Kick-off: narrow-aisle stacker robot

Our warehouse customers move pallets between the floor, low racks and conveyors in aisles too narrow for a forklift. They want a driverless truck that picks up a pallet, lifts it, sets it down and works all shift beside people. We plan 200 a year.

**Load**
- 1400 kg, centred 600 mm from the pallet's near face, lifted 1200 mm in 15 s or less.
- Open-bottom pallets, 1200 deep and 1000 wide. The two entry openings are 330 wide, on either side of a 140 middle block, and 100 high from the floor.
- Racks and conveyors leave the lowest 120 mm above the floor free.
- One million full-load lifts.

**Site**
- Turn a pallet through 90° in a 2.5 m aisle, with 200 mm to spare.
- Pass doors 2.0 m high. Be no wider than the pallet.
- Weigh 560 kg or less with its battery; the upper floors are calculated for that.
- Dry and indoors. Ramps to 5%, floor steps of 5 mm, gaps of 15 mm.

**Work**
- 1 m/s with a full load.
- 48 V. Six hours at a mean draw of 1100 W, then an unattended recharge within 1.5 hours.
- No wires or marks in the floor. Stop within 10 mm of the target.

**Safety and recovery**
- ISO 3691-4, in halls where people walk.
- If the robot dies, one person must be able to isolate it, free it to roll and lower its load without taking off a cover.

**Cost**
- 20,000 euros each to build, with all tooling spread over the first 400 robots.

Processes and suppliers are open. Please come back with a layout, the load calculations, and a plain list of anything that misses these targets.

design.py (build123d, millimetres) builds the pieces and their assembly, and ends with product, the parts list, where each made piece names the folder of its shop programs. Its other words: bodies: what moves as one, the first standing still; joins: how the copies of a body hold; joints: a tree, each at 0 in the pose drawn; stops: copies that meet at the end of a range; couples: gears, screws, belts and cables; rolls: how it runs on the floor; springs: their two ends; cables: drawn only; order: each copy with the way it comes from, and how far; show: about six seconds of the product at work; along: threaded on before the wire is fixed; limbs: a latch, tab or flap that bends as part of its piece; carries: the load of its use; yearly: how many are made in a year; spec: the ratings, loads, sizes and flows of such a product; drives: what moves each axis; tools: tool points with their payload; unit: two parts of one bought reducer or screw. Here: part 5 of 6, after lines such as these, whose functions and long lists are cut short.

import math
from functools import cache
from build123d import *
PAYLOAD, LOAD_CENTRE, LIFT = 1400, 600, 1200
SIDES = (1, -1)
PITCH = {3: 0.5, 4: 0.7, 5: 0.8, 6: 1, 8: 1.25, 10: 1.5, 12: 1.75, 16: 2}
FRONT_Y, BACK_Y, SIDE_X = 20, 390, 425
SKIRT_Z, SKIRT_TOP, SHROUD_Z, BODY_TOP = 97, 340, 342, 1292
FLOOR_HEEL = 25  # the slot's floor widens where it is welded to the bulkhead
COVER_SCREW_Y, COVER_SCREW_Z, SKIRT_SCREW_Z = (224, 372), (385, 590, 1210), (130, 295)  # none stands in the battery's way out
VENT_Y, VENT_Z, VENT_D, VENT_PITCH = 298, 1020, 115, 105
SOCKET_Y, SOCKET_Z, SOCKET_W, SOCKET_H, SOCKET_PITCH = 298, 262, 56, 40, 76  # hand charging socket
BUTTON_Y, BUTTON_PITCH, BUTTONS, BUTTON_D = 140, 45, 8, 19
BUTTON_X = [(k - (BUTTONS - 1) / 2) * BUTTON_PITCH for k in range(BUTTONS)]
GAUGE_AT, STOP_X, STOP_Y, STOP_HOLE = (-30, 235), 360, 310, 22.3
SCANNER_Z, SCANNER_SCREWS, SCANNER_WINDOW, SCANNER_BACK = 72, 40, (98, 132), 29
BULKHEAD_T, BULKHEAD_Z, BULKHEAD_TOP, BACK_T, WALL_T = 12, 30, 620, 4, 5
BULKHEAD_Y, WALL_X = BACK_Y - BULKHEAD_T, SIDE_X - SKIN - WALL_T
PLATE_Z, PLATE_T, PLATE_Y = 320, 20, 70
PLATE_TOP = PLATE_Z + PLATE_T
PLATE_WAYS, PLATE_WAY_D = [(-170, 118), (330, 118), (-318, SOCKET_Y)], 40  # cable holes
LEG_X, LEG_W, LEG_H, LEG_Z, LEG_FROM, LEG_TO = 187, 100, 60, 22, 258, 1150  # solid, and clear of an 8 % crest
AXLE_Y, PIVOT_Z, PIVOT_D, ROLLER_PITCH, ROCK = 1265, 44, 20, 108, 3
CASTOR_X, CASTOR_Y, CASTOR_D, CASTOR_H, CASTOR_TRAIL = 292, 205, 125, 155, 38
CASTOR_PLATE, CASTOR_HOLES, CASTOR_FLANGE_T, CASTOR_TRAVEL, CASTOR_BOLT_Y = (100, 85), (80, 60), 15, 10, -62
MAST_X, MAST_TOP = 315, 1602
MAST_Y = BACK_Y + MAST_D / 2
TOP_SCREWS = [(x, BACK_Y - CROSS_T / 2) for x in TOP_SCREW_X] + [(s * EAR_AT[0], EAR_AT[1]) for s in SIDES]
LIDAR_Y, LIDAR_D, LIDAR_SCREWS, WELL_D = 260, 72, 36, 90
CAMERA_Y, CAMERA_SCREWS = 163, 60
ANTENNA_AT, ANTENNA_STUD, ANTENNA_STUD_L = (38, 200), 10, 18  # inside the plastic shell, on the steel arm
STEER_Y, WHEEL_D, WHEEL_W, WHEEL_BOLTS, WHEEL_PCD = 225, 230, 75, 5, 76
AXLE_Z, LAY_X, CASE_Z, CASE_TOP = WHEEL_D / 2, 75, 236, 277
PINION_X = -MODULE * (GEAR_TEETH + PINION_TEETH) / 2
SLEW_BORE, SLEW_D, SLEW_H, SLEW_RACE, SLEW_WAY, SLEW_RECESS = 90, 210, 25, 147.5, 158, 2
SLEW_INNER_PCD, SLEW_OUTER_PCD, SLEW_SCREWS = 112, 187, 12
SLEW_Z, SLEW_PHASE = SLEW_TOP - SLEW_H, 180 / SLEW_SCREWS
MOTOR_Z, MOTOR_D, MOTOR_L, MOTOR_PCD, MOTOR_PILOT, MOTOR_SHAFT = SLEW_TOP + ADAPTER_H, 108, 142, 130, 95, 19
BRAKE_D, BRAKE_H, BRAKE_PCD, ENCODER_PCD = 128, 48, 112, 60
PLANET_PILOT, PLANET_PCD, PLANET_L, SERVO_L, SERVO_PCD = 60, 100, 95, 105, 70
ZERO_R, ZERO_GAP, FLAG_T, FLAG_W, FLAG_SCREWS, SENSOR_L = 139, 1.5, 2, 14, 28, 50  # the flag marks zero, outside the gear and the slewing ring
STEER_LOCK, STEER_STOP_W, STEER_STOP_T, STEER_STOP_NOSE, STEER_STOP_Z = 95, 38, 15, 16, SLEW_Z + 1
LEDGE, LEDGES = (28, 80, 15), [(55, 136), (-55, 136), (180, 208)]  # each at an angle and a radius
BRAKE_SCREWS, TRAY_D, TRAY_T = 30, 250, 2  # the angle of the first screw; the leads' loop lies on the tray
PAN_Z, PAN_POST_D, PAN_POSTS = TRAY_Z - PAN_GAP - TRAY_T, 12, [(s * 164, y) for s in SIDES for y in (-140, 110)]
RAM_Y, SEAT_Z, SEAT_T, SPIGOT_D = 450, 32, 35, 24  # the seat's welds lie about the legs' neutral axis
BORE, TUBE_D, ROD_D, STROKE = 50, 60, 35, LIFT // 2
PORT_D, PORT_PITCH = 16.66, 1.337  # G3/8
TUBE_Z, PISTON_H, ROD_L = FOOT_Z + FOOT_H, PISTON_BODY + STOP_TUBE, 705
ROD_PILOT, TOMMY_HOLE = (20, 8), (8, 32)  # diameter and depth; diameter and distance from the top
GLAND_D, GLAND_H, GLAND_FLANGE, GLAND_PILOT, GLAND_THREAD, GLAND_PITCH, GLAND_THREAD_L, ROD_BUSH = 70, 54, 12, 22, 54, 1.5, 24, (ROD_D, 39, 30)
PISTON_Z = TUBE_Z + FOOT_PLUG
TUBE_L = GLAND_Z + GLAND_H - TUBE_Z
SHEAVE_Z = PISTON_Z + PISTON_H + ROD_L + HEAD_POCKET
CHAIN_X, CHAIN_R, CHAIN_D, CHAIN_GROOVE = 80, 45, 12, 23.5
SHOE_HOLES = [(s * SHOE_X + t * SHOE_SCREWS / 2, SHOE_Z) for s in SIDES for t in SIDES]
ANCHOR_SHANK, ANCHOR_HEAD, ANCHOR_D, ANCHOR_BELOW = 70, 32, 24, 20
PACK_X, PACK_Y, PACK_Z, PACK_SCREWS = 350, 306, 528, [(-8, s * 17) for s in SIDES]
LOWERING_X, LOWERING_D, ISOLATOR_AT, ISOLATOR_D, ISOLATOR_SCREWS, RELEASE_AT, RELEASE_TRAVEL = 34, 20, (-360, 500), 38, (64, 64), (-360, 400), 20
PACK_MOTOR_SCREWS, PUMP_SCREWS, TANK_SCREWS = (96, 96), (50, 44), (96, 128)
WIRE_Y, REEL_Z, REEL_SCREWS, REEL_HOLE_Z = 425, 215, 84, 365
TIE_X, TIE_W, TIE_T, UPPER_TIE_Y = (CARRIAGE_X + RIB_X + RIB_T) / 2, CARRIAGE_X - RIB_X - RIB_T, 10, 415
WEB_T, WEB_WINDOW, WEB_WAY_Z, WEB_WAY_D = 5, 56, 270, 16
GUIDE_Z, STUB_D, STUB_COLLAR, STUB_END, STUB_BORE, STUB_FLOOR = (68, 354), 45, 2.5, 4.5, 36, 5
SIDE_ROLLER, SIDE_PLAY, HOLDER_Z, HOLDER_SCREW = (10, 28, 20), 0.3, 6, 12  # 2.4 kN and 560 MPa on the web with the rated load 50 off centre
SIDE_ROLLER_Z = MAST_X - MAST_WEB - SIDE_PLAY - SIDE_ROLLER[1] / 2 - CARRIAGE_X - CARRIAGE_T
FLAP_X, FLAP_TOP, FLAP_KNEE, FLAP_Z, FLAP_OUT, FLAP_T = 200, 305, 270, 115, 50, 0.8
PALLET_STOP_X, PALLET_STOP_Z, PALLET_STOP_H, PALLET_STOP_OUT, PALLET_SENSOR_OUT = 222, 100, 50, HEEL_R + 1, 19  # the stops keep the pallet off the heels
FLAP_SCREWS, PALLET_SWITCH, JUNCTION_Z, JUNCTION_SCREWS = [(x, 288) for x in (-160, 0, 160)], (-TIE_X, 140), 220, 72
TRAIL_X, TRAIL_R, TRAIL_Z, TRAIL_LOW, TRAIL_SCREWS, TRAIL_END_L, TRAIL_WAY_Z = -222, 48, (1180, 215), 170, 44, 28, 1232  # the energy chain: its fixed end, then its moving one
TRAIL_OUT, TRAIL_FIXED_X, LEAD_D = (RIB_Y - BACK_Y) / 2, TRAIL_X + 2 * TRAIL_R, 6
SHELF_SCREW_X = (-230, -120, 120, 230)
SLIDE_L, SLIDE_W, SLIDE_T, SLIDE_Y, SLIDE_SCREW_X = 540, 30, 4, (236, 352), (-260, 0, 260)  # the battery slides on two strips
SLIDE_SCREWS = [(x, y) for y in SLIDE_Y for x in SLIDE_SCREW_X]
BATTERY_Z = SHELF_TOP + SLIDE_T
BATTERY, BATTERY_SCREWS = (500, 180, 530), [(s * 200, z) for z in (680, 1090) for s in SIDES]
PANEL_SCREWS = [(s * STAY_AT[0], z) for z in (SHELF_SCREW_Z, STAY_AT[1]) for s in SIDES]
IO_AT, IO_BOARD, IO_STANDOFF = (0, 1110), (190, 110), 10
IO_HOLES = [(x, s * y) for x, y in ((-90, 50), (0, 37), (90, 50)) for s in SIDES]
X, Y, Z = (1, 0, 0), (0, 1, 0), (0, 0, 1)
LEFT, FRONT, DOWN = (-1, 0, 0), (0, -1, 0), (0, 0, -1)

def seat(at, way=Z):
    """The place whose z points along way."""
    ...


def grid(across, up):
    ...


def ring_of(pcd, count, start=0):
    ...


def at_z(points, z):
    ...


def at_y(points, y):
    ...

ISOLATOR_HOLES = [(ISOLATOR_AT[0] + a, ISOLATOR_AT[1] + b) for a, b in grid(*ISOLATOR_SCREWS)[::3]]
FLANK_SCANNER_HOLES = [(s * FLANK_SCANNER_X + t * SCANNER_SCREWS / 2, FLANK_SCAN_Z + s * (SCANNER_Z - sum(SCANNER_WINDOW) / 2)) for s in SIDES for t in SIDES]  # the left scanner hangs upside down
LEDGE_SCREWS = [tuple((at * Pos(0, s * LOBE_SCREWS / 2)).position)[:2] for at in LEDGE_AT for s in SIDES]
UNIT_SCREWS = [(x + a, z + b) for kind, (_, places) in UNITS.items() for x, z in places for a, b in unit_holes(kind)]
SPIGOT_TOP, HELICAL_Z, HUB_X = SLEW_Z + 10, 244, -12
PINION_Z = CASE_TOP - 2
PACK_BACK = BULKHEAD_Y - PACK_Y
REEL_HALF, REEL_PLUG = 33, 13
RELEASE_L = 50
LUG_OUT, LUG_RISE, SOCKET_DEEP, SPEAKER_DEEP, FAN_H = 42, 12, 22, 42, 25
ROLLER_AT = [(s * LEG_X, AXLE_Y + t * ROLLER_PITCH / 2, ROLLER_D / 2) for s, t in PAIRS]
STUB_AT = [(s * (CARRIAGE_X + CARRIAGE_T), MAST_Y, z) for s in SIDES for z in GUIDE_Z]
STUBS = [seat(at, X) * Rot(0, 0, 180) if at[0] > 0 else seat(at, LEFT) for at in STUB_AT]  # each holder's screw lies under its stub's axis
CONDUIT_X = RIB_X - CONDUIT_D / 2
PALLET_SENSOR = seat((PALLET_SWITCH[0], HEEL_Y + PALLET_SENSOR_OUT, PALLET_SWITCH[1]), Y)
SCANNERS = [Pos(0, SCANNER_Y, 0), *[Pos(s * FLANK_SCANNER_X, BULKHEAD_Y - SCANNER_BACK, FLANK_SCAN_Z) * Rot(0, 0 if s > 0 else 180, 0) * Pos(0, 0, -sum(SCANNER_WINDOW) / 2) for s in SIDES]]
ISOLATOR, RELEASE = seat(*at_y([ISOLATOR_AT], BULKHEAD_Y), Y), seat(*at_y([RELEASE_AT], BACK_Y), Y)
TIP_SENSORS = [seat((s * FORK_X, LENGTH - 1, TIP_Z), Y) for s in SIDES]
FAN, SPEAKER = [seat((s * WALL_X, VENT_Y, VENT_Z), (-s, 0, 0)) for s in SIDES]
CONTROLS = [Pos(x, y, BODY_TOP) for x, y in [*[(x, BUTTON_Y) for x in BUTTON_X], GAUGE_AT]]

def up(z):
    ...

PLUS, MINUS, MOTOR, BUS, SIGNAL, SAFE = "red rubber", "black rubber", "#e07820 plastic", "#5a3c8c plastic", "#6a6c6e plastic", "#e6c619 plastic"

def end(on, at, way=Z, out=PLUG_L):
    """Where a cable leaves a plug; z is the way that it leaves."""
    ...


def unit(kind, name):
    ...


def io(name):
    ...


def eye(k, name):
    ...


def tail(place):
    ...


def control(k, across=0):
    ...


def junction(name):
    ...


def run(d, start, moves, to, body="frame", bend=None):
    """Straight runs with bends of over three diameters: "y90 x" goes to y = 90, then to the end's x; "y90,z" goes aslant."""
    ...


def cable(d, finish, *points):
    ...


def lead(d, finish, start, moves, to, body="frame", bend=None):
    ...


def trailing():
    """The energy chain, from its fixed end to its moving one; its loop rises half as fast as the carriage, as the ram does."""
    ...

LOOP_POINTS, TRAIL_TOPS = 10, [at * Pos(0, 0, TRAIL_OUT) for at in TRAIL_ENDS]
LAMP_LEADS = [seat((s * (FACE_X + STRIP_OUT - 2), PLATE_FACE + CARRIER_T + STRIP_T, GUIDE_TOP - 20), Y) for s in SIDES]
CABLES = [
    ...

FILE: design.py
    lead(5, SIGNAL, end(Pos(TIE_X, BACK_Y, REEL_Z), (0, REEL_PLUG, REEL_HALF)), "z365 y110 z995 x z y", io("height")),
    lead(4, SIGNAL, io("fan"), "y160 z y190 x y", seat((WALL_X - 12, VENT_Y - 60, VENT_Z), FRONT)),
    lead(4, SIGNAL, io("speaker"), "y160 x-20 z y190 x-290 y x", end(SPEAKER, (0, 0, SPEAKER_DEEP))),
    lead(4, SIGNAL, io("gauge"), "y155 z1230 x y z", control(-1)),
    lead(5, SIGNAL, io("buttons"), "y z1240 x z", control(1, -4)),
    *[lead(3, SIGNAL, control(k, 4), "z1245 x z", control(k + 1, -4)) for k in range(1, BUTTONS - 2)],
    lead(4, SIGNAL, io("right eye"), "y60 z x y", eye(0, "in")),
    lead(4, SIGNAL, io("left eye"), "y165 z x y", eye(1, "in")),
    lead(3, SIGNAL, eye(0, "out"), "y64 z1150 x z y", LAMP_LEADS[0]),
    lead(3, SIGNAL, eye(1, "out"), "y64 z1150 x z y", LAMP_LEADS[1]),
    # to the carriage, slack in a hanging energy chain, which is drawn round, simplified; and on the carriage
    cable(14, "black plastic", *trailing()),
    cable(LEAD_D, SAFE, *run(LEAD_D, unit("safety", "carriage"), f"y70 z{TRAIL_WAY_Z} x y z", TRAIL_TOPS[0]), *trailing(), *run(LEAD_D, TRAIL_TOPS[1], f"z{WEB_WAY_Z} y z x", junction("trunk"), "lift")),
    lead(4, SIGNAL, junction("pallet"), "x y465 z y", tail(PALLET_SENSOR), "lift"),
    *[lead(4, SIGNAL, junction(f"{side} fork"), f"x{s * CONDUIT_X} y462 z y1540 x y", tail(at), "lift") for s, side, at in zip(SIDES, ("right", "left"), TIP_SENSORS)],
]

# ---- The product

S235, S355, C45, CRMO = "mild steel S235", "structural steel S355", "steel C45", "alloy steel 42CrMo4"
ALLOY, ALLOY_SHEET = "aluminium 6061-T6", "aluminium 5052-H32"
GREY, DARK, WHITE, BLACK = "#6a6c6e paint", "#38393b paint", "#f4f4f2 paint", "black plastic"
WHITE_PLASTIC, RED, ZINC, OILED, TREAD = "#f4f4f2 plastic", "#c0281e plastic", "zinc steel", "blackened steel", "#c8781e plastic"


def made(count, material, finish, *threads, **more):
    return {"count": count, "material": material, "finish": finish, **({"threads": sum(threads, [])} if threads else {}), **more}


def bought(count, name, material=None, finish=None, grams=None, *threads, **more):
    known = {"bought": name, "material": material, "finish": finish, "grams": grams, "threads": sum(threads, []), **more}
    return {"count": count, **{word: value for word, value in known.items() if value}}


def thread(d, depth, points=((0, 0, 0),), way=DOWN, male=False, pitch=None):
    return [{"male": male, "d": d, "pitch": pitch or PITCH[d], "from": list(p), "to": [a + depth * b for a, b in zip(p, way)]} for p in points]


GEARBOX = "vertical wheel gearbox 28:1, helical and spiral bevel, 1120 kg, with taper roller bearings 32006"
TRACTION = "permanent-magnet motor 48 V 1570 W, 3000 rpm, 5 N m"
BRAKE = "spring-applied motor brake 24 V 25 W, 10 N m, with keyed hub and spring-return release lever for a Bowden cable"  # 2400 N at the tyre
PLANETARY = "planetary gearbox 35:1, 80 frame, keyed shaft 16"
SERVO = "servo motor 48 V 400 W, 3000 rpm, 1.27 N m, with absolute safety encoder"
SLEWING = "crossed roller slewing ring 90 x 210 x 25, sealed, 12 holes in each ring, the outer ones tapped"
WHEEL = "drive wheel 230 x 75, polyurethane on cast iron, 5 holes"
ROLLER = "load roller 80 x 70, polyurethane on steel, seats 47"
CASTOR = "swivel castor 125 x 50, polyurethane, plate 100 x 85, 300 kg"
MAST_ROLLER = "mast roller 45 x 88.4 x 30, sealed"
THRUST_ROLLER = "side thrust roller 28 x 20 on needles, in a holder for a bore of 36, 8 kN"
ISOLATOR_SWITCH = "battery isolator switch 80 V 250 A with auxiliary contact, 2 positions"
RELEASE_PULL = "Bowden pull handle M12x1, 20 travel, spring return, without a latch"
PUMP = "gear pump 2.3 cm3, 250 bar, with tang shaft and strainer"
PUMP_MOTOR = "pump motor 48 V 2.2 kW, 2800 rpm, with tang shaft"
SHEAVE_BALLS = "double-row ball bearing 3206-2RS, 30 x 62 x 23.8"
SCANNER = "safety laser scanner 24 V 6 W, 270 degrees, 2 OSSD, 4 switched field sets"
LIDAR = "navigation lidar 24 V 12 W, 360 degrees, Ethernet"
STOP = "one-piece emergency stop button 22 mm, 40 mm head, 2 NC, 24 V 2 A"
KEY_SWITCH = "key switch 19 mm, 2 positions, 48 V 2 A"
AXIAL_FAN = "axial fan 120 x 120 x 25, 24 V, with closed corners"
M12_BODY = thread(12, SENSOR_L, male=True, pitch=1)
BUTTON_BODY = thread(BUTTON_D, 20, male=True, pitch=1)

PIECES = {
    "Bulkhead": made(1, S355, GREY),
    "Back panel": made(1, S355, GREY),
    "Side wall": made(1, S355, GREY),
    "Left wall": made(1, S355, GREY),
    "Wall head": made(1, S355, GREY),
    "Shoulder rest": made(2, S355, GREY),
    "Drive plate": made(1, S355, GREY),
    "Plate ledge": made(len(LEDGES), S355, GREY),
    "Steering plate": made(1, S355, ZINC),
    "Ledge screw": bought(len(LEDGE_SCREWS), "ISO4762 M10x35"),
    "Steering stop": made(2, S355, GREY),
    "Gusset": made(2, S355, GREY),
    "Leg web": made(2, S355, GREY),
    "Pan post": made(len(PAN_POSTS), S235, GREY),
    "Ram rail": made(1, S235, GREY),
    "Leg": made(2, S355, GREY),
    "Cheek": made(4, S355, GREY),
    "Bridge": made(2, S355, GREY),
    "Castor guide": made(2, S355, GREY),
    "Cylinder seat": made(1, S355, GREY),
    "Anchor block": made(1, S355, GREY),
    "Bumper band": made(1, S355, GREY),
    "Slot floor": made(1, S355, GREY),
    "Slot liner": made(1, S355, GREY),
    "Slot roof": made(1, S355, GREY),
    "Upright": bought(2, f"hot-rolled mast profile Standard 3 NbV, 135.4 x 53, 28.6 kg/m, sold cut to {MAST_TOP - BULKHEAD_Z}", S355, GREY, 44100),
    "Cross plate": made(1, S355, GREY),
    "Mast ear": made(2, S355, GREY),
    "Cable duct": made(1, S355, GREY),
    "Duct saddle": bought(1, "push-in cable saddle for a 6.5 mm hole, 2 mm panel", "PA6", BLACK, 0.5),
    "Grommet": bought(2, "push-in rubber grommet for a 24 mm hole, 24 x 18, 4 mm panel", "rubber EPDM", "black rubber", 3),
    "Lead grommet": bought(1, "push-in rubber sleeve grommet for a 20 mm hole, 20 x 14, 12 mm wall", "rubber EPDM", "black rubber", 4),
    "Hose grommet": bought(1, "push-in rubber sleeve grommet for a 32 mm hole, 32 x 26, 12 mm wall", "rubber EPDM", "black rubber", 6),
    "Plate grommet": bought(len(PLATE_WAYS), "push-in rubber sleeve grommet for a 40 mm hole, 40 x 34, 20 mm wall", "rubber EPDM", "black rubber", 11),
    "Top bar": made(1, S355, GREY),
    "Lifting lug": made(2, S355, GREY),
    "Top bar screw": bought(len(TOP_SCREWS), "ISO10642 M8x35"),
    "Mast guard": made(1, "PC", "clear"),
    "Guard screw": bought(4, "ISO7380 M5x12"),

    "Bogie plate": made(4, S355, ZINC),
    "Bogie bush": bought(4, "flanged composite bush 20 x 23 x 11.5, flange 30", "steel", "bronze", 13),
    "Bogie shim": bought(4, "shim ring 20 x 28 x 1, steel, DIN 988", "steel", OILED, 2.4),  # picked to suit the cheeks as welded
    "Pivot pin": made(2, "hardened shaft steel", "steel"),
    "Pivot circlip": bought(4, "shaft circlip DIN 471 20 x 1.2, groove 19 x 1.3", "spring steel", OILED, 1.4, flexible=True),
    "Roller axle": made(4, C45, "steel"),
    "Axle pin": bought(8, "spring pin 4 x 36, ISO 8752", "spring steel", OILED, 2.2),  # drawn without its slot

    "Bearing spacer": made(4, S235, "steel"),
    "Roller hub": bought(4, ROLLER, "steel", "steel", 640),
    "Roller tyre": bought(4, ROLLER, "polyurethane", TREAD, 200),
    "Roller bearing inner": bought(8, "BEARING 6204"),
    "Roller bearing outer": bought(8, "BEARING 6204"),
    "Roller spacer": bought(8, "shim ring 20 x 28 x 2, steel, DIN 988", "steel", OILED, 4.7),
    "Castor bush": bought(4, "wrapped composite bush 30 x 34 x 30", "steel", "tin", 45),
    "Castor flange": made(2, S355, ZINC),
    "Castor post": made(2, S355, ZINC),
    "Castor spring": made(2, "spring steel", OILED),
    "Castor bolt": bought(2, "ISO4762 M10x180"),  # sets the castor's height as the drive tyre wears, and keeps the flange from turning
    "Castor lock nut": bought(2, "ISO4035 M10"),
    "Castor plate": bought(2, CASTOR, "steel", ZINC, 360),
    "Castor fork": bought(2, CASTOR, "steel", ZINC, 530),
    "Castor wheel": bought(2, CASTOR, "polyurethane", TREAD, 1300),
    "Castor screw": bought(8, "ISO4762 M8x16"),

    "Gearbox case": bought(1, GEARBOX, "cast iron", DARK, 12500, thread(8, 14, at_z(ring_of(SLEW_INNER_PCD, SLEW_SCREWS), CASE_TOP))),
    "Wheel shaft": bought(1, GEARBOX, "steel", "steel", 3000, thread(10, 2 - HUB_X, at_z(ring_of(WHEEL_PCD, WHEEL_BOLTS), HUB_X), Z)),
    "Lay shaft": bought(1, GEARBOX, "steel", "steel", 1600),
    "Input pinion": bought(1, GEARBOX, "steel", "steel", 490),
    "Wheel bearing cone": bought(2, GEARBOX, "steel", "steel", 110),
    "Wheel bearing cup": bought(2, GEARBOX, "steel", "steel", 60),
    "Wheel seal": bought(1, GEARBOX, "rubber NBR", "black rubber", 20),
    "Wheel centre": bought(1, WHEEL, "cast iron", DARK, 4000),
    "Drive tyre": bought(1, WHEEL, "polyurethane", TREAD, 1300),
    "Wheel screw": bought(WHEEL_BOLTS, "ISO4762 M10x20"),
    "Steering gear": made(1, CRMO, OILED),
    "Steering peg": bought(1, "hardened dowel pin 8 m6 x 24, steel, ISO 8734", "hardened steel", "steel", 9.4),
    "Zero flag": made(1, S235, ZINC),
    "Flag screw": bought(2, "ISO10642 M3x8"),
    "Slewing inner ring": bought(1, SLEWING, "steel", "steel", 1860),
    "Slewing outer ring": bought(1, SLEWING, "steel", "steel", 3040, thread(8, SLEW_H, at_z(ring_of(SLEW_OUTER_PCD, SLEW_SCREWS, SLEW_PHASE), SLEW_H))),
    "Motor adapter": made(1, ALLOY, "aluminium"),
    "Adapter screw": bought(SLEW_SCREWS, "ISO4762 M8x80"),
    "Slewing screw": bought(SLEW_SCREWS, "ISO4762 M8x35"),
    "Traction motor housing": bought(1, TRACTION, "aluminium", "black paint", 1700, thread(6, 16, at_z(ring_of(BRAKE_PCD, 3, BRAKE_SCREWS), MOTOR_L))),
    "Traction stator": bought(1, TRACTION, "steel", "copper", 3500),
    "Traction rotor": bought(1, TRACTION, "steel", "steel", 2000),
    "Motor screw": bought(4, "ISO4762 M8x25"),
    "Brake body": bought(1, BRAKE, "steel", ZINC, 2900, thread(3, 8, at_z(ring_of(ENCODER_PCD, 2, 90), BRAKE_H))),
    "Brake disc": bought(1, BRAKE, "steel", OILED, 300),
    "Lead pan": made(1, ALLOY_SHEET, "aluminium"),
    "Pan screw": bought(len(PAN_POSTS), "ISO7380 M5x12"),
    "Release sleeve": bought(1, RELEASE_PULL, "steel", ZINC, 40, thread(12, RELEASE_L - 6, male=True, pitch=1)),
    "Release handle": bought(1, RELEASE_PULL, "PA6", BLACK, 25),
    "Release nut": bought(1, "ISO4035 M12x1"),
    "Lead tray": made(1, ALLOY_SHEET, "aluminium"),
    "Lead clip": bought(2, "one-screw cable clip for 20 mm, plastic-coated steel", "steel", ZINC, 14),
    "Clip screw": bought(1, "ISO4762 M6x16"),
    "Brake screw": bought(3, "ISO4762 M6x65"),
    "Wheel encoder": bought(1, "two-channel magnetic safety encoder 5 V, 1024 lines", "aluminium", "aluminium", 150),
    "Encoder screw": bought(2, "ISO4762 M3x8"),
    "Planetary case": bought(1, PLANETARY, "steel", "aluminium", 1900, thread(5, 12, at_z(ring_of(SERVO_PCD, 4, 45), PLANET_L))),
    "Planetary output": bought(1, PLANETARY, "steel", "steel", 750, thread(6, 18, [(0, 0, PINION_Z - PLATE_TOP)], Z)),
    "Planetary sun": bought(1, PLANETARY, "steel", "steel", 130),
    "Planetary screw": bought(4, "ISO4762 M6x20"),
    "Steering stator": bought(1, SERVO, "aluminium", "black paint", 1050),
    "Steering rotor": bought(1, SERVO, "steel", "steel", 350),
    "Servo screw": bought(4, "ISO4762 M5x16"),
    "Steering pinion": made(1, CRMO, OILED),
    "Pinion washer": bought(1, "large or penny washer M6, 25 x 1.5, zinc steel", "steel", ZINC, 5),
    "Pinion screw": bought(1, "ISO4762 M6x16"),
    "Zero sensor": bought(1, "inductive sensor M12x1, 24 V, 4 mm, flush", "brass", "chrome", 30, M12_BODY),
    "Zero sensor nut": bought(1, "ISO4035 M12x1"),

    "Cylinder foot": made(1, S355, DARK),
    "Cylinder tube": made(1, S355, DARK, thread(GLAND_THREAD, GLAND_THREAD_L, [(0, 0, TUBE_L)], pitch=GLAND_PITCH)),
    "Cylinder gland": made(1, "cast iron", OILED, thread(GLAND_THREAD, GLAND_THREAD_L - 5, [(0, 0, GLAND_H - 4)], DOWN, True, GLAND_PITCH)),
    "Rod bush": bought(1, "wrapped composite bush 35 x 39 x 30, PTFE-lined, for dry running", "steel", "tin", 52),
    "Wiper": bought(1, "rod wiper 35 x 43 x 5/7", "TPU", "#2a6fb0 plastic", 4),
    "Piston": made(1, C45, "steel", thread(16, 20, [(0, 0, PISTON_H + ROD_PILOT[1] + 4)], Z, True)),
    "Piston seal": bought(1, "hydraulic piston seal 50 x 40 x 7.3 for a groove of 8, single-acting polyurethane u-cup, 400 bar", "TPU", "#2a6fb0 plastic", 5),
    "Guide band": bought(1, "split guide strip 50 x 47 x 15", "PTFE", "#7a5a3a plastic", 10, flexible=True),  # drawn without its scarf joint
    "Cylinder rod": made(1, "hardened shaft steel", "chrome", thread(16, 28, [(0, 0, ROD_PILOT[1])], Z)),
    "Burst valve": bought(1, "hose burst valve G3/8 with long swivel elbow, 250 bar", "steel", ZINC, 380, thread(PORT_D, 10, male=True, pitch=PORT_PITCH)),
    "Cylinder clamp": made(1, S355, ZINC),
    "Clamp screw": bought(2, "ISO4762 M8x35"),
    "Crosshead": made(1, CRMO, OILED),
    "Crosshead screw": bought(1, "ISO4762 M10x50"),
    "Sheave": made(2, CRMO, OILED),
    "Sheave bearing inner": bought(2, SHEAVE_BALLS, "steel", "steel", 100),
    "Sheave bearing outer": bought(2, SHEAVE_BALLS, "steel", "steel", 190),
    "Crosshead circlip": bought(2, "shaft circlip DIN 471 30 x 1.5, groove 28.6 x 1.6", "spring steel", OILED, 3.3, flexible=True),
    "Sheave circlip": bought(2, "bore circlip DIN 472 62 x 2, groove 65 x 2.15", "spring steel", OILED, 11, flexible=True),
    "Keeper spacer": bought(2, "spacer sleeve 12 x 6.4 x 30, zinc steel", "steel", ZINC, 19),
    "Chain keeper": made(1, S355, ZINC),
    "Ram shoe": made(2, "acetal (POM)", WHITE_PLASTIC),
    "Shoe screw": bought(len(SHOE_HOLES), "ISO10642 M4x16"),
    "Keeper screw": bought(2, "ISO4762 M6x45"),
    "Chain anchor": made(4, CRMO, OILED, thread(12, ANCHOR_SHANK - 6, way=Z, male=True)),
    "Anchor washer": bought(4, "ISO7089 M12"),
    "Anchor nut": bought(4, "ISO4032 M12"),
    "Anchor lock nut": bought(4, "ISO4035 M12"),
    "Anchor pin": bought(4, "headed clevis pin 5.09 x 28 for leaf chain LH0844, hardened steel", "hardened steel", "steel", 5.2),
    "Split pin": bought(4, "split pin 1.6 x 10, ISO 1234", "steel", ZINC, 0.2, flexible=True),
    "Pack manifold": bought(1, "hydraulic manifold 180 bar with check, relief and holding valves, pressure-compensated proportional lowering valve to 6 l/min and hand lowering screw, coils 24 V 20 W", "aluminium", "aluminium", 3800,
                            thread(10, 20, at_y(PACK_SCREWS, PACK_BACK), FRONT), thread(6, 14, at_z(grid(*PACK_MOTOR_SCREWS), 30)), thread(6, 18, at_z(grid(*PUMP_SCREWS)[::3], -30), Z)),
    "Pack pump": bought(1, PUMP, "aluminium", "aluminium", 1050),
    "Pump shaft": bought(1, PUMP, "steel", "steel", 150),
    "Pump coupling": bought(1, "cross-slot pump coupling 24 x 24 for 5 mm tangs, 20 N m", "hardened steel", "steel", 68),
    "Pack tank": bought(1, "oil tank 3.5 l with breather", "HDPE", "#e8e4d0 plastic", 2800, thread(5, 14, at_z(grid(*TANK_SCREWS), -30))),  # with its oil
    "Pack motor": bought(1, PUMP_MOTOR, "steel", "black paint", 7700),
    "Pack rotor": bought(1, PUMP_MOTOR, "steel", "steel", 3000),
    "Pack motor screw": bought(4, "ISO4762 M6x20"),
    "Pump screw": bought(2, "ISO4762 M6x80"),
    "Tank screw": bought(4, "ISO4762 M5x70"),
    "Pack screw": bought(2, "ISO4762 M10x30"),
    "Height encoder": bought(1, "draw-wire encoder 1250 mm, 24 V, 0 to 10 V", "aluminium", "aluminium", 450),
    "Height encoder screw": bought(2, "ISO7380 M5x12"),
    "Limit sensor": bought(2, "inductive safety sensor M12x1, 24 V, 4 mm, flush", "brass", "chrome", 30, M12_BODY),
    "Limit sensor nut": bought(2, "ISO4035 M12x1"),

    "Fork": made(2, S355, DARK),
    "Fork nose": made(2, S355, DARK),
    "Fork conduit": made(2, S235, DARK),
    "Carriage side": made(2, S355, DARK),
    "Carriage rib": made(2, S355, DARK),
    "Carriage web": made(2, S355, DARK),
    "Lower tie": made(2, S355, DARK),
    "Upper tie": made(2, S355, DARK),
    "Yoke": made(1, S355, DARK),
    "Apron": made(1, S355, DARK),
    "Height vane": made(1, S355, DARK),
    "Pallet stop": made(2, S355, DARK),
    "Roller stub": made(4, S355, DARK),
    "Guide roller inner": bought(4, MAST_ROLLER, "steel", "steel", 265),
    "Guide roller outer": bought(4, MAST_ROLLER, "steel", "steel", 750),
    "Stub circlip": bought(4, "shaft circlip DIN 471 45 x 1.75, groove 42.5 x 1.85", "spring steel", OILED, 7.5, flexible=True),
    "Side roller holder": bought(4, THRUST_ROLLER, "steel", "steel", 130, thread(5, 7.5, [(0, HOLDER_SCREW, HOLDER_Z)], Z)),
    "Side roller": bought(4, THRUST_ROLLER, "hardened steel", "steel", 80),
    "Adjusting screw": bought(4, "ISO4026 M8x25"),
    "Holder screw": bought(4, "ISO10642 M5x35"),
    "Carriage grommet": bought(1, "push-in rubber grommet for a 16 mm hole, 16 x 10, 5 mm panel", "rubber EPDM", "black rubber", 2),
    "Energy chain end": bought(2, "end bracket with strain relief for an energy chain 10 x 10, radius 48", "PA6", BLACK, 30),
    "Energy chain screw": bought(4, "ISO4762 M4x8"),
    "Pallet flap": made(1, "spring steel", OILED),
    "Flap screw": bought(len(FLAP_SCREWS), "ISO7380 M5x12"),
    "Pallet sensor": bought(1, "inductive sensor M18x1, 24 V, 12 mm, flush", "brass", "chrome", 60, thread(18, SENSOR_L, male=True, pitch=1)),
    "Pallet sensor nut": bought(1, "thin panel nut M18x1, hexagon 24, 4 thick, brass", "brass", "nickel", 8.7, thread(18, 4, way=Z, pitch=1)),
    "Fork photocell": bought(2, "diffuse photocell M12x1 with test input, 24 V, 300 mm", "brass", "chrome", 30, M12_BODY),
    "Photocell nut": bought(2, "ISO4035 M12x1"),
    "Junction box": bought(1, "sensor junction box 24 V, 3 ports", "PA6", BLACK, 120),
    "Junction screw": bought(2, "ISO4762 M4x10"),
    "Wire eye": bought(1, "draw-wire end stud M5", "stainless steel", "stainless steel", 6, thread(5, 8, male=True)),

    "Battery shelf": made(1, S235, GREY),
    "Shelf nut": bought(2, "CLINCH M6"),
    "Shelf screw": bought(len(SHELF_SCREW_X), "ISO4762 M8x16"),
    "Slide strip": made(len(SLIDE_Y), "acetal (POM)", WHITE_PLASTIC),
    "Strip screw": bought(len(SLIDE_SCREWS), "ISO10642 M4x8"),
    "Isolator body": bought(1, ISOLATOR_SWITCH, "PA6", BLACK, 320),
    "Isolator knob": bought(1, ISOLATOR_SWITCH, "PA6", RED, 20),
    "Isolator screw": bought(len(ISOLATOR_HOLES), "ISO7380 M5x12"),
    "Battery": bought(1, "LiFePO4 battery 48 V 138 Ah with management board, protection, thermistors, 160 A fuse and a charging port that its pilot input wakes", "steel", "#2c3e58 paint", 75000, thread(8, 18, [(x, 0, z - BATTERY_Z) for x, z in BATTERY_SCREWS], FRONT)),
    "Battery screw": bought(len(BATTERY_SCREWS), "ISO4762 M8x16"),
    "Cooling plate": made(1, ALLOY, "aluminium"),
    "Plate stay": made(2, ALLOY, "aluminium"),
    "Stay screw": bought(2, "ISO4762 M6x16"),
    "Plate screw": bought(len(PANEL_SCREWS), "ISO4762 M6x16"),
    "Traction drive": bought(1, "motor drive 48 V, 40 A, 100 A peak, CAN, two-channel STO, encoder loop-through", "aluminium", "black paint", 1500),
    "Pump drive": bought(1, "motor drive 48 V, 60 A, 150 A peak, CAN, two-channel STO", "aluminium", "black paint", 1500),
    "Steering drive": bought(1, "servo drive 48 V, 12 A, 36 A peak, CAN, two-channel STO, encoder loop-through", "aluminium", "black paint", 600),
    "Contactor": bought(1, "DC contactor 80 V 200 A with mirror contact and precharge circuit, coil 24 V", "PA6", BLACK, 550),
    "Charging contactor": bought(1, "two-pole DC contactor 80 V 150 A with mirror contact, coil 24 V", "PA6", BLACK, 800),
    "Fuse block": bought(1, "fuse block 80 V with fuses 80 A, 100 A and 20 A, and minus bar", "PA6", BLACK, 500),
    "Converter": bought(1, "isolated DC converter 48 V to 24 V, 10 A, fused", "aluminium", "aluminium", 550),
    "Computer": bought(1, "fanless navigation computer 24 V 25 W, CAN, 4 Ethernet ports, with inertial sensor", "aluminium", "#50555c paint", 1200),
    "Safety controller": bought(1, "safety controller 24 V 8 W, PL e, two channels, with speed and angle monitor, 2 A outputs and CAN", "PC", "#e6c619 plastic", 600),
    "Radio": bought(1, "dual-band Wi-Fi client 24 V 3 W, powered over Ethernet, with antenna socket", "aluminium", "#50555c paint", 200),
    "Unit screw": bought(len(UNIT_SCREWS), "ISO4762 M4x10"),
    "Board standoff": bought(len(IO_HOLES), "board pillar M3, male and female, 10 high", "brass", "brass", 2, thread(3, 6, male=True), thread(3, 7, [(0, 0, IO_STANDOFF)])),
    "IO board": made(1, "FR4", "green plastic"),
    "Board screw": bought(len(IO_HOLES), "ISO4762 M3x8"),
    "Fan frame": bought(1, AXIAL_FAN, "PBT", BLACK, 110),
    "Fan rotor": bought(1, AXIAL_FAN, "PBT", BLACK, 50),
    "Speaker": bought(1, "voice alarm speaker 24 V 10 W", "ABS", BLACK, 380),
    "Fan guard": bought(1, "pressed steel finger guard for a 120 mm fan", "steel", ZINC, 55),
    "Fan screw": bought(4, "ISO4762 M4x30"),
    "Speaker screw": bought(4, "ISO4762 M4x8"),
    "Scanner body": bought(len(SCANNERS), SCANNER, "aluminium", "black paint", 250, thread(5, 10, [(s * SCANNER_SCREWS / 2, SCANNER_BACK, SCANNER_Z) for s in SIDES], FRONT)),
    "Scanner window": bought(len(SCANNERS), SCANNER, "PC", RED, 60),
    "Scanner cap": bought(len(SCANNERS), SCANNER, "PC", BLACK, 20),
    "Flank scanner screw": bought(len(FLANK_SCANNER_HOLES), "ISO4762 M5x20"),
    "Scanner screw": bought(2, "ISO7380 M5x12"),
    "Contact edge": bought(1, "hollow safety contact edge 55 x 20, 8k2, trips at 4 with 10 of overtravel, self-adhesive", "rubber EPDM", "#5e6062 plastic", 1200),

    "Skirt": made(1, S235, GREY),
    "Skirt screw": bought(8, "ISO10642 M4x8"),
    "Block nut": bought(4, "CLINCH M5"),
    "Charging block": made(1, "acetal (POM)", "#454648 plastic"),
    "Block screw": bought(4, "ISO10642 M5x12"),
    "Charging bar": made(2, "brass C360", "brass"),
    "Contact bush": made(4, "brass C360", "brass"),
    "Bar screw": bought(4, "ISO10642 M8x35"),
    "Cable lug": bought(2, "tubular cable lug 35 mm2, M8", "copper", "tin", 14),
    "Lug washer": bought(2, "ISO7089 M8"),
    "Bar nut": bought(4, "ISO4032 M8"),
    "Charging socket": bought(1, "charging socket 80 V 160 A, 2 finger-safe poles, pilot and interlock contacts, with brass inserts", "PA6", BLACK, 220, thread(4, 8, [(s * SOCKET_PITCH / 2, 0, 0) for s in SIDES])),
    "Socket screw": bought(2, "ISO10642 M4x12"),
    "Socket cap": bought(1, "push-in dust cap for the charging socket", "rubber EPDM", "#5e6062 plastic", 19),
    "Shroud": made(1, "ABS", WHITE_PLASTIC),
    "Shroud bracket": made(6, "galvanised steel DX51D", ZINC),
    "Bracket nut": bought(6, "CLINCH M4"),
    "Side panel": made(2, ALLOY_SHEET, WHITE),
    "Battery door": made(1, ALLOY_SHEET, "aluminium"),
    "Cover screw": bought(6, "ISO10642 M4x12"),
    "Panel screw": bought(6, "ISO10642 M4x8"),
    "Face carrier": made(1, ALLOY_SHEET, "aluminium"),
    "Face pane": made(1, "acrylic", "#1e1e20 plastic"),
    "Light guide": made(1, "acrylic", "#3fae2a plastic"),
    "Eye": made(2, "acrylic", "white plastic"),
    "Eye standoff": bought(8, "STANDOFF M3x20"),
    "Eye board": made(2, "FR4", "white plastic"),
    "Eye screw": bought(8, "ISO4762 M3x8"),
    "Guide lamp": bought(1, "bendable LED strip green 24 V 6 W in a silicone sleeve 12 x 4, 1.3 m, a lead at each end", "silicone", WHITE_PLASTIC, 70),
    "Deck": made(1, S235, DARK),
    "Right shoulder": made(1, S235, WHITE),
    "Left shoulder": made(1, S235, WHITE),
    "Deck nut": bought(2, "CLINCH M5"),
    "Shoulder nut": bought(4, "CLINCH M5"),
    "Flange nut": bought(4, "CLINCH M5"),
    "Flange screw": bought(4, "ISO7380 M5x12"),
    "Shoulder screw": bought(4, "ISO7380 M5x12"),
    "Button": bought(BUTTONS - 1, "piezo button 19 mm, 24 V, with ring lamp", "stainless steel", "stainless steel", 25, BUTTON_BODY),
    "Key switch": bought(1, KEY_SWITCH, "zinc", "chrome", 35, BUTTON_BODY),
    "Key barrel": bought(1, KEY_SWITCH, "brass", "chrome", 12),
    "Battery gauge": bought(1, "battery gauge display 24 V 1 W, CAN", "ABS", BLACK, 60, BUTTON_BODY),
    "Panel nut": bought(len(CONTROLS), "thin panel nut M19x1, hexagon 22, 3 thick", "brass", "chrome", 3, thread(BUTTON_D, 3, way=Z, pitch=1)),
    "Stop body": bought(2, STOP, "PA6", BLACK, 45, thread(22, 13, male=True, pitch=1)),
    "Stop head": bought(2, STOP, "PA6", RED, 22),
    "Stop nut": bought(2, "ring nut M22x1, hexagon 27, 5 thick", "PA6", BLACK, 2, thread(22, 5, way=Z, pitch=1)),

    "Pod arm": made(1, S355, GREY),
    "Arm screw": bought(2, "ISO4762 M6x16"),
    "Pod shell": made(1, "ABS", WHITE_PLASTIC),
    "Pod lid": made(1, "ABS", "#6a6c6e plastic"),
    "Lid insert": bought(2, "INSERT M4x8"),
    "Lid screw": bought(2, "ISO4762 M4x10"),
    "Lidar body": bought(1, LIDAR, "aluminium", "black paint", 560, thread(5, 10, at_z(grid(LIDAR_SCREWS, LIDAR_SCREWS), 0), Z)),
    "Lidar window": bought(1, LIDAR, "PC", RED, 120),
    "Lidar cap": bought(1, LIDAR, "aluminium", GREY, 80),
    "Lidar screw": bought(4, "ISO4762 M5x16"),
    "Camera": bought(1, "depth camera 24 V 4 W, Ethernet", "aluminium", "black paint", 110, thread(4, 10, [(s * CAMERA_SCREWS / 2, 0, 0) for s in SIDES])),
    "Camera screw": bought(2, "ISO4762 M4x16"),
    "Antenna": bought(1, "dual-band Wi-Fi puck antenna, stud M10x1", "ABS", BLACK, 45, thread(ANTENNA_STUD, ANTENNA_STUD_L, male=True, pitch=1)),
    "Antenna nut": bought(1, "thin panel nut M10x1, hexagon 16, 5 thick, brass", "brass", "nickel", 6, thread(ANTENNA_STUD, 5, way=Z, pitch=1)),
}


def each(*names):
    """Every copy of these pieces; a name with its number is that copy alone."""
    return [copy for name in names for copy in ([f"{name}-{k + 1}" for k in range(PIECES[name]["count"])] if name in PIECES else [name])]


def share(name, k, groups):
    """The copies of a piece that belong to the k-th of several like groups."""
    size = PIECES[name]["count"] // groups
    return each(name)[(k - 1) * size:k * size]


def join(how, pieces, *to):
    """Joins each copy to its share of the other piece's copies."""
    these = each(pieces)
    return [[these[k * len(these) // n], those[k * len(those) // n], how] for those in map(each, to) for n in [max(len(these), len(those))] for k in range(n)]


def put(way, travel, *names):
    return {"put": each(*names), "from": list(way), "travel": travel}


def outward(travel, name, sign=1):
    """The right half of the copies from the right, the others from the left."""
    return [put((s * sign, 0, 0), travel, *share(name, k + 1, 2)) for k, s in enumerate(SIDES)]


def sprung(*names):  # circlips and the guide band are sprung open, split pins spread, seals are stretched or folded into their grooves
    return {"put": each(*names), "in_place": "opened"}


def group(name, first, *steps):
    return {"group": name, "steps": [{"put": each(*first)}, *steps]}


def anchored(pair):
    return [*[put(Z, 60, f"@anchor {k}") for k in (2 * pair - 1, 2 * pair)], put(DOWN, 25, *share("Anchor washer", pair, 2)), put(DOWN, 25, *share("Anchor nut", pair, 2))]


def hinge(name, on, at, axis, **more):
    return {"name": name, "type": "hinge", "on": on, "moves": name, "at": list(at), "axis": list(axis), **more}


def slide(name, at, travel, **more):
    return {"name": name, "type": "slide", "on": "frame", "moves": name, "at": list(at), "axis": list(Z), "range": travel, **more}


TWO, FOUR = (1, 2), (1, 2, 3, 4)
BRACKETS = list(enumerate([(-s, 0, 0) for s in SIDES for _ in COVER_SCREW_Z], 1))
FLAP_SWING = round(math.degrees(math.atan(FLAP_OUT / (FLAP_KNEE - FLAP_Z)) - math.atan(PALLET_STOP_OUT / (FLAP_KNEE - FLAP_Z))), 1)

BODIES = {
    "frame": each("Bulkhead"),
    "steering": each("Gearbox case", "Wheel bearing cup", "Wheel seal", "Steering gear", "Steering peg", "Zero flag", "Flag screw", "Slewing inner ring", "Motor adapter", "Adapter screw", "Traction motor housing", "Traction stator", "Motor screw",
                     "Brake body", "Lead tray", "Lead clip-2", "Brake screw", "Wheel encoder", "Encoder screw"),
    "drive wheel": each("Wheel shaft", "Wheel bearing cone", "Wheel centre", "Drive tyre", "Wheel screw"),
    "lay shaft": each("Lay shaft"),
    "traction rotor": each("Input pinion", "Traction rotor", "Brake disc"),
    "steering pinion": each("Planetary output", "Steering pinion", "Pinion washer", "Pinion screw"),
    "steering rotor": each("Planetary sun", "Steering rotor"),
    "pump rotor": each("Pack rotor", "Pump coupling", "Pump shaft"),
    "ram": each("Cylinder rod", "Piston", "Piston seal", "Guide band", "Crosshead", "Crosshead screw", "Sheave bearing inner", "Crosshead circlip", "Keeper spacer", "Chain keeper", "Ram shoe", "Shoe screw", "Keeper screw"),
    "lift": each("Apron", "Fork", "Fork nose", "Fork conduit", "Carriage side", "Carriage rib", "Carriage web", "Lower tie", "Upper tie", "Yoke", "Roller stub", "Guide roller inner", "Stub circlip", "Side roller holder", "Adjusting screw", "Holder screw",
                 "Height vane", "Pallet stop", "Carriage grommet", "Energy chain end-2", "Pallet flap", "Flap screw", "Pallet sensor", "Pallet sensor nut", "Fork photocell", "Photocell nut", "Junction box", "Junction screw", "Wire eye")
    + [copy for name in ("Chain anchor", "Anchor washer", "Anchor nut", "Anchor lock nut", "Anchor pin", "Split pin", "Energy chain screw") for copy in share(name, 2, 2)],
    **{f"sheave {k}": [f"Sheave-{k}", f"Sheave bearing outer-{k}", f"Sheave circlip-{k}"] for k in TWO},
    **{f"guide roller {k}": [f"Guide roller outer-{k}"] for k in FOUR},
    **{f"side roller {k}": [f"Side roller-{k}"] for k in FOUR},
    **{f"bogie {k}": [copy for name in ("Bogie plate", "Bogie bush", "Bogie shim", "Roller axle", "Axle pin", "Bearing spacer", "Roller bearing inner", "Roller spacer") for copy in share(name, k, 2)] for k in TWO},
    **{f"load roller {k}": [f"Roller hub-{k}", f"Roller tyre-{k}", *share("Roller bearing outer", k, 4)] for k in FOUR},
    **{f"castor post {k}": [copy for name in ("Castor flange", "Castor post", "Castor bolt", "Castor lock nut", "Castor plate", "Castor screw") for copy in share(name, k, 2)] for k in TWO},
    **{f"castor {k}": [f"Castor fork-{k}"] for k in TWO},
    **{f"castor wheel {k}": [f"Castor wheel-{k}"] for k in TWO},
    **{f"stop {k}": [f"Stop head-{k}"] for k in TWO},
    "key": each("Key barrel"),
    "isolator": each("Isolator knob"),
    "brake release": each("Release handle"),
    "fan": each("Fan rotor"),
}

JOINS = [  # welds are MAG; screws and the piston's stud are set in medium thread locker, and the burst valve in thread sealant
    *join("weld", "Bulkhead", "Back panel", "Side wall", "Left wall", "Drive plate", "Gusset", "Leg web", "Leg", "Cylinder seat", "Anchor block", "Upright", "Bumper band", "Slot floor"),
    *join("weld", "Drive plate", "Side wall", "Left wall", "Gusset", "Leg web", "Pan post", "Slot liner", "Plate ledge", "Steering stop", "Castor guide"),
    *join("weld", "Side wall", "Shoulder rest-1"),
    *join("weld", "Wall head", "Shoulder rest-2"),
    *join("weld", "Slot liner", "Slot roof"),
    *join("weld", "Castor flange", "Castor post"),
    *join("weld", "Leg", "Gusset", "Leg web", "Cheek", "Cylinder seat"),
    *join("weld", "Back panel", "Side wall", "Wall head", "Upright", "Ram rail"),
    *join("weld", "Bridge", "Cheek"),
    *join("weld", "Slot floor", "Bumper band", "Slot liner"),
    *join("weld", "Upright", "Cross plate", "Mast ear"),
    *join("weld", "Cable duct", "Upright-2"),
    *join("weld", "Top bar", "Lifting lug"),
    *join("weld", "Cylinder tube", "Cylinder foot"),
    *join("weld", "Apron", "Carriage side", "Carriage rib", "Lower tie", "Upper tie", "Yoke", "Pallet stop"),
    *join("weld", "Height vane", "Upper tie-2"),
    *join("weld", "Fork", "Fork nose", "Fork conduit", "Carriage side", "Carriage rib", "Lower tie"),  # the butt weld across the fork's top goes right through, and is ground flush
    *join("weld", "Carriage web", "Carriage side", "Carriage rib", "Lower tie", "Upper tie"),
    *join("weld", "Carriage side", "Lower tie", "Upper tie", "Roller stub"),
    *join("weld", "Carriage rib", "Lower tie", "Upper tie", "Yoke"),
    *join("snap", "Grommet", "Back panel"),
    *join("snap", "Bulkhead", "Lead grommet", "Hose grommet"),
    *join("snap", "Plate grommet", "Drive plate"),
    *join("snap", "Duct saddle", "Cable duct"),
    *join("snap", "Carriage grommet", "Carriage web-2"),
    *join("press", "Socket cap", "Charging socket"),
    *join("press", "Castor bush", "Castor guide"),
    *join("press", "Steering peg", "Steering gear"),
    *join("press", "Bogie bush", "Bogie plate"),
    *[[pin, share("Bogie plate", k, 2)[n % 2], "press"] for k in TWO for n, pin in enumerate(share("Axle pin", k, 2))],
    *join("press", "Rod bush", "Cylinder gland"),
    *join("press", "Roller bearing outer", "Roller hub"),
    *join("press", "Sheave bearing inner", "Crosshead"),
    *join("press", "Sheave bearing outer", "Sheave"),
    *join("press", "Deck nut", "Deck"),
    *join("press", "Shelf nut", "Battery shelf"),
    *join("press", "Block nut", "Skirt"),
    *join("press", "Bracket nut", "Shroud bracket"),
    *[[copy, f"{side} shoulder-1", "press"] for k, side in zip(TWO, ("Right", "Left")) for name in ("Shoulder nut", "Flange nut") for copy in share(name, k, 2)],
    *join("press", "Eye standoff", "Face carrier"),
    *join("press", "Lid insert", "Pod lid"),  # the knurled inserts are melted in
    *join("glue", "Shroud", "Shroud bracket", "Face carrier"),  # polyurethane adhesive
    *join("glue", "Face carrier", "Face pane", "Light guide", "Eye", "Guide lamp"),  # acrylic transfer tape
    *join("glue", "Contact edge", "Bumper band"),
    *join("glue", "Battery door", "Side panel-2"),  # structural acrylic adhesive
]

JOINTS = [
    hinge("steering", "frame", (0, STEER_Y, SLEW_Z + SLEW_H / 2), Z, range=[-STEER_LOCK, STEER_LOCK]),
    hinge("drive wheel", "steering", (0, STEER_Y, AXLE_Z), X),
    hinge("lay shaft", "steering", (LAY_X, STEER_Y, HELICAL_Z), Z),
    hinge("traction rotor", "steering", (0, STEER_Y, MOTOR_Z), Z),
    hinge("steering pinion", "frame", (PINION_X, STEER_Y, PLATE_TOP), Z),
    hinge("steering rotor", "frame", (PINION_X, STEER_Y, PLATE_TOP + PLANET_L), Z),
    hinge("pump rotor", "frame", (PACK_X, PACK_Y, PACK_Z), Z),  # the oil couples it to the ram
    slide("lift", (0, MAST_Y, GUIDE_Z[0]), [0, LIFT]),
    slide("ram", (0, RAM_Y, PISTON_Z), [0, STROKE]),
    *[hinge(f"sheave {k}", "ram", (s * CHAIN_X, RAM_Y, SHEAVE_Z), X) for k, s in zip(TWO, SIDES)],
    *[hinge(f"guide roller {k}", "lift", at, X) for k, at in zip(FOUR, STUB_AT)],
    *[hinge(f"side roller {k}", "lift", (at * up(SIDE_ROLLER_Z)).position, Y) for k, at in zip(FOUR, STUBS)],
    *[hinge(f"bogie {k}", "frame", (s * LEG_X, AXLE_Y, PIVOT_Z), X, range=[-ROCK, ROCK], holds_by="load") for k, s in zip(TWO, SIDES)],  # they rock over an uneven floor
    *[hinge(f"load roller {k}", f"bogie {(k + 1) // 2}", at, X) for k, at in zip(FOUR, ROLLER_AT)],
    *[slide(f"castor post {k}", (s * CASTOR_X, CASTOR_Y, PLATE_Z), [0, CASTOR_TRAVEL]) for k, s in zip(TWO, SIDES)],
    *[hinge(f"castor {k}", f"castor post {k}", (s * CASTOR_X, CASTOR_Y, CASTOR_H), Z) for k, s in zip(TWO, SIDES)],
    *[hinge(f"castor wheel {k}", f"castor {k}", (s * CASTOR_X, CASTOR_Y + CASTOR_TRAIL, CASTOR_D / 2), X) for k, s in zip(TWO, SIDES)],
    *[slide(f"stop {k}", (s * STOP_X, STOP_Y, BODY_TOP), [-5, 0], holds_by=[f"Stop head-{k}", f"Stop body-{k}"]) for k, s in zip(TWO, SIDES)],
    hinge("key", "frame", (BUTTON_X[-1], BUTTON_Y, BODY_TOP), Z, range=[-90, 0], holds_by=["Key barrel-1", "Key switch-1"]),
    hinge("isolator", "frame", ISOLATOR.position, Y, range=[-90, 0], holds_by=["Isolator knob-1", "Isolator body-1"]),
    slide("brake release", RELEASE.position, [0, RELEASE_TRAVEL], axis=list(Y), holds_by="hand"),
    hinge("fan", "frame", (WALL_X, VENT_Y, VENT_Z), X),
]

ORDER = [
    {"put": each("Bulkhead")},
    put(Y, 150, "Leg"),
    group("drive plate", ["Drive plate"], put(DOWN, 30, "Plate ledge", "Steering stop"), put(Z, 20, "Pan post")),
    put(FRONT, 60, "@drive plate"),
    put(FRONT, 60, "Leg web"),
    put(FRONT, 100, "Gusset"),
    put(Z, 60, "Cylinder seat"),
    put(Y, 60, "Anchor block"),
    put(Y, 130, "Cheek"),
    put(Z, 30, "Bridge"),
    put(DOWN, 60, "Castor guide"),
    put(Z, 60, "Back panel"),
    put(Y, 30, "Ram rail"),
    put(X, 40, "Side wall"),
    put(LEFT, 40, "Left wall", "Wall head"),
    *outward(20, "Shoulder rest", -1),
    put(Y, 60, "Upright"),
    put(FRONT, 40, "Cross plate"),
    *outward(40, "Mast ear"),
    put(LEFT, 40, "Cable duct"),
    put(FRONT, 60, "Slot liner"),
    put(FRONT, 40, "Slot roof"),
    put(DOWN, 100, "Slot floor"),
    put(DOWN, 60, "Bumper band"),
    *[group(f"roller {k}", [f"Roller hub-{k}", f"Roller tyre-{k}"],
            put(LEFT, 30, f"Roller bearing inner-{2 * k}", f"Roller bearing outer-{2 * k}"), put(X, 70, f"Bearing spacer-{k}"), put(X, 30, f"Roller bearing inner-{2 * k - 1}", f"Roller bearing outer-{2 * k - 1}"),
            put(X, 100, f"Roller axle-{k}"),
            *[put((s, 0, 0), 20, f"Roller spacer-{n}") for n, s in zip((2 * k - 1, 2 * k), SIDES)]) for k in FOUR],
    *[step for k in TWO for step in (
        group(f"bogie {k}", [f"Bogie plate-{2 * k}"], put(LEFT, 20, f"Bogie bush-{2 * k}"),
              *[put(X, 30, f"@roller {n}") for n in (2 * k - 1, 2 * k)],
              put(X, 20, f"Bogie plate-{2 * k - 1}"), put(DOWN, 45, *share("Axle pin", k, 2)), put(X, 20, f"Bogie bush-{2 * k - 1}"), put(X, 10, f"Bogie shim-{2 * k - 1}"), put(LEFT, 10, f"Bogie shim-{2 * k}")),
        put(DOWN, 90, f"@bogie {k}"))],
    *outward(140, "Pivot pin"),
    sprung("Pivot circlip"),
    put(DOWN, 40, *each("Castor bush")[::2]),
    put(Z, 65, *each("Castor bush")[1::2]),
    *[step for k in TWO for step in (
        group(f"castor {k}", [f"Castor flange-{k}"], put(Z, 20, f"Castor post-{k}"), put(DOWN, 20, f"Castor plate-{k}", f"Castor fork-{k}", f"Castor wheel-{k}"), put(DOWN, 150, *share("Castor screw", k, 2)),
              put(Z, 160, f"Castor spring-{k}"), put(Z, 20, f"Castor lock nut-{k}")),
        put(DOWN, 330, f"@castor {k}"))],
    put(Z, 190, "Castor bolt"),
    put(Z, 30, "Plate grommet"),
    put(FRONT, 25, "Grommet", "Lead grommet", "Hose grommet", "Duct saddle"),
    put(FRONT, 20, "Lead clip-1"),
    put(FRONT, 20, "Clip screw"),
    put(X, 30, "Charging socket"),
    put(LEFT, 20, "Socket screw"),
    put(DOWN, 120, "Scanner body-1", "Scanner window-1", "Scanner cap-1"),
    *[{"put": [f"Scanner {part}-{k}" for part in ("body", "window", "cap")], "path": [[-(20 + FLOOR_HEEL) * s, 0, 0], [0, 0, -220]]} for k, s in zip((2, 3), SIDES)],
    put(Y, 25, "Scanner screw", "Flank scanner screw"),
    put(FRONT, 60, "Isolator body", "Isolator knob"),
    put(FRONT, 20, "Isolator screw"),
    put(Y, 60, "Release sleeve", "Release handle"),
    put(FRONT, 50, "Release nut"),
    put(FRONT, 30, "Limit sensor"),
    put(FRONT, 50, "Limit sensor nut"),
    put(Z, 40, "Steering plate"),
    put(Z, 45, "Ledge screw"),
    group("drive unit", ["Gearbox case", "Wheel shaft", "Lay shaft", "Input pinion", "Wheel bearing cone", "Wheel bearing cup", "Wheel seal"],
          put(LEFT, 80, "Wheel centre", "Drive tyre"), put(LEFT, 40, "Wheel screw"), put(Z, 80, "Steering gear"), put(Z, 25, "Steering peg"), put(Z, 15, "Zero flag"), put(Z, 15, "Flag screw"), put(Z, 60, "Slewing inner ring", "Slewing outer ring"),
          put(Z, 50, "Motor adapter"), put(Z, 100, "Adapter screw")),
    put(DOWN, 360, "@drive unit"),
    put(Z, 60, "Slewing screw"),
    put(Z, 60, "Traction motor housing", "Traction stator", "Traction rotor"),
    put(Z, 30, "Motor screw"),
    put(Z, 60, "Brake body", "Brake disc"),
    group("steering gearbox", ["Planetary case", "Planetary output", "Planetary sun"], put(DOWN, 40, "Steering pinion"), put(DOWN, 20, "Pinion washer"), put(DOWN, 30, "Pinion screw")),
    put(Z, 90, "@steering gearbox"),
    put(Z, 30, "Planetary screw"),
    put(Z, 40, "Steering stator", "Steering rotor"),
    put(Z, 25, "Servo screw"),
    put(Z, 50, "Zero sensor"),
    put(Z, 25, "Zero sensor nut"),
    put(Z, 60, "Lead pan"),
    put(Z, 20, "Pan screw"),
    put(Z, 20, "Lead tray"),
    put(Z, 20, "Lead clip-2"),
    put(Z, 70, "Brake screw"),
    put(Z, 20, "Wheel encoder"),
    put(Z, 20, "Encoder screw"),
    group("ram", ["Piston"], sprung("Piston seal", "Guide band"), put(Z, 40, "Cylinder rod")),
    group("gland", ["Cylinder gland"], put(DOWN, 60, "Rod bush"), sprung("Wiper")),
    group("cylinder", ["Cylinder tube"], put(DOWN, 25, "Cylinder foot"), put(Z, 760, "@ram"), put(Z, 150, "@gland"), put(X, 20, "Burst valve")),
    {"put": ["@cylinder"], "path": [[0, 0, 20], [0, 120, 0]]},
    put(Y, 50, "Cylinder clamp"),
    put(Y, 45, "Clamp screw"),
    put(Y, 40, "Height encoder"),
    put(Y, 20, "Height encoder screw"),
    group("power pack", ["Pack manifold"], put(DOWN, 30, "Pack pump", "Pump shaft"), put(DOWN, 90, "Pump screw"), put(DOWN, 150, "Pack tank"), put(Z, 80, "Tank screw"), put(Z, 50, "Pump coupling"),
          put(Z, 50, "Pack motor", "Pack rotor"), put(Z, 25, "Pack motor screw")),
    put(FRONT, 240, "@power pack"),
    put(Y, 40, "Pack screw"),

    *[group(f"anchor {k}", [f"Chain anchor-{k}"], put(DOWN, 60, f"Anchor lock nut-{k}"), put(LEFT, 35, f"Anchor pin-{k}"), sprung(f"Split pin-{k}")) for k in FOUR],
    *anchored(1),
    group("carriage", ["Apron"], put(FRONT, 40, "Yoke"), put(DOWN, 300, "Carriage rib"), *outward(30, "Carriage side"), put(DOWN, 70, "Lower tie"), put(FRONT, 140, "Upper tie"), put(FRONT, 50, "Carriage web"),
          put(FRONT, 20, "Height vane"), put(Y, 30, "Pallet stop"), put(Z, 80, "Fork"), put(DOWN, 60, "Fork nose", "Fork conduit"),
          *outward(30, "Roller stub"), *[put((s, 0, 0), 40, *share("Guide roller inner", k, 2), *share("Guide roller outer", k, 2)) for k, s in zip(TWO, SIDES)],
          sprung("Stub circlip"), *[put((s, 0, 0), 40, *share("Side roller holder", k, 2), *share("Side roller", k, 2)) for k, s in zip(TWO, SIDES)], *outward(30, "Adjusting screw", -1), *outward(40, "Holder screw", -1),
          put(FRONT, 20, "Carriage grommet", "Energy chain end-2"), put(FRONT, 50, *share("Energy chain screw", 2, 2)), put(Y, 60, "Pallet sensor"), put(FRONT, 30, "Pallet sensor nut"), put(Y, 30, "Pallet flap"), put(Y, 20, "Flap screw"),
          put(FRONT, 20, "Fork photocell"), put(FRONT, 60, "Photocell nut"), put(FRONT, 40, "Junction box"), put(FRONT, 20, "Junction screw"), put(DOWN, 15, "Wire eye"), *anchored(2)),
    put(Z, 1620, "@carriage"),
    put(Y, 20, "Energy chain end-1"),
    put(Y, 50, *share("Energy chain screw", 1, 2)),
    *[group(f"sheave {k}", [f"Sheave-{k}"], put((s, 0, 0), 50, f"Sheave bearing inner-{k}", f"Sheave bearing outer-{k}"), sprung(f"Sheave circlip-{k}")) for k, s in zip(TWO, SIDES)],
    group("crosshead", ["Crosshead"], put(X, 50, "@sheave 1"), put(LEFT, 50, "@sheave 2"), sprung("Crosshead circlip")),
    put(Z, 60, "@crosshead"),
    put(Z, 70, "Crosshead screw"),
    # the chains are hung and pinned here; the pins are listed with their anchors
    put(Z, 20, "Keeper spacer"),
    group("keeper", ["Chain keeper"], put(FRONT, 20, "Ram shoe"), put(FRONT, 20, "Shoe screw")),
    put(Z, 640, "@keeper"),
    put(Z, 50, "Keeper screw"),
    group("top bar", ["Top bar"], put(Z, 20, "Lifting lug")),
    put(Z, 40, "@top bar"),
    put(Z, 45, "Top bar screw"),
    put(LEFT, 30, "Fan frame", "Fan rotor"),
    put(LEFT, 20, "Fan guard"),
    put(LEFT, 40, "Fan screw"),
    group("shelf", ["Battery shelf"], put(Y, 10, "Shelf nut"), put(Z, 10, "Slide strip"), put(Z, 15, "Strip screw")),
    {"put": ["@shelf"], "path": [[0, 0, 10], [0, -200, 0]]},
    put(FRONT, 20, "Shelf screw"),
    put(FRONT, 40, "Plate stay"),
    put(Y, 20, "Stay screw"),
    group("electrics", ["Cooling plate"], put(FRONT, 40, "Traction drive", "Pump drive", "Steering drive", "Contactor", "Charging contactor", "Fuse block", "Converter", "Computer", "Safety controller", "Radio"),
          put(FRONT, 20, "Unit screw"), put(FRONT, 20, "Board standoff"), put(FRONT, 20, "IO board"), put(FRONT, 15, "Board screw")),
    put(FRONT, 150, "@electrics"),
    put(FRONT, 25, "Plate screw"),
    put(FRONT, 400, "Contact edge"),
    group("skirt", ["Skirt"], put(Y, 10, "Block nut"), put(FRONT, 20, "Charging block"), put(FRONT, 25, "Block screw"), put(FRONT, 20, "Charging bar"), put(Y, 20, "Contact bush"), put(FRONT, 40, "Bar screw"),
          put(Y, 25, "Cable lug"), put(Y, 20, "Lug washer"), put(Y, 25, "Bar nut")),
    put(FRONT, 400, "@skirt"),
    *outward(20, "Skirt screw"),
    put(LEFT, 20, "Socket cap"),
    *[group(f"{side} shoulder".lower(), [f"{side} shoulder"], put(FRONT, 10, *share("Shoulder nut", k, 2)), put((s, 0, 0), 10, *share("Flange nut", k, 2)), put(Z, 60, f"Stop body-{k}", f"Stop head-{k}"), put(DOWN, 60, f"Stop nut-{k}"))
      for k, s, side in zip(TWO, SIDES, ("Right", "Left"))],
    group("deck", ["Deck"], put(FRONT, 10, "Deck nut"), put(Z, 40, "Button", "Battery gauge"), put(Z, 40, "Key switch", "Key barrel"), put(DOWN, 40, "Panel nut"),
          put(X, 20, "@right shoulder"), put(LEFT, 20, "@left shoulder"), *outward(15, "Flange screw", -1)),
    {"put": ["@deck"], "path": [[0, 0, 60], [0, -400, 0]]},
    put(Y, 15, "Shoulder screw"),
    put(Y, 8, "Mast guard"),
    put(Y, 15, "Guard screw"),
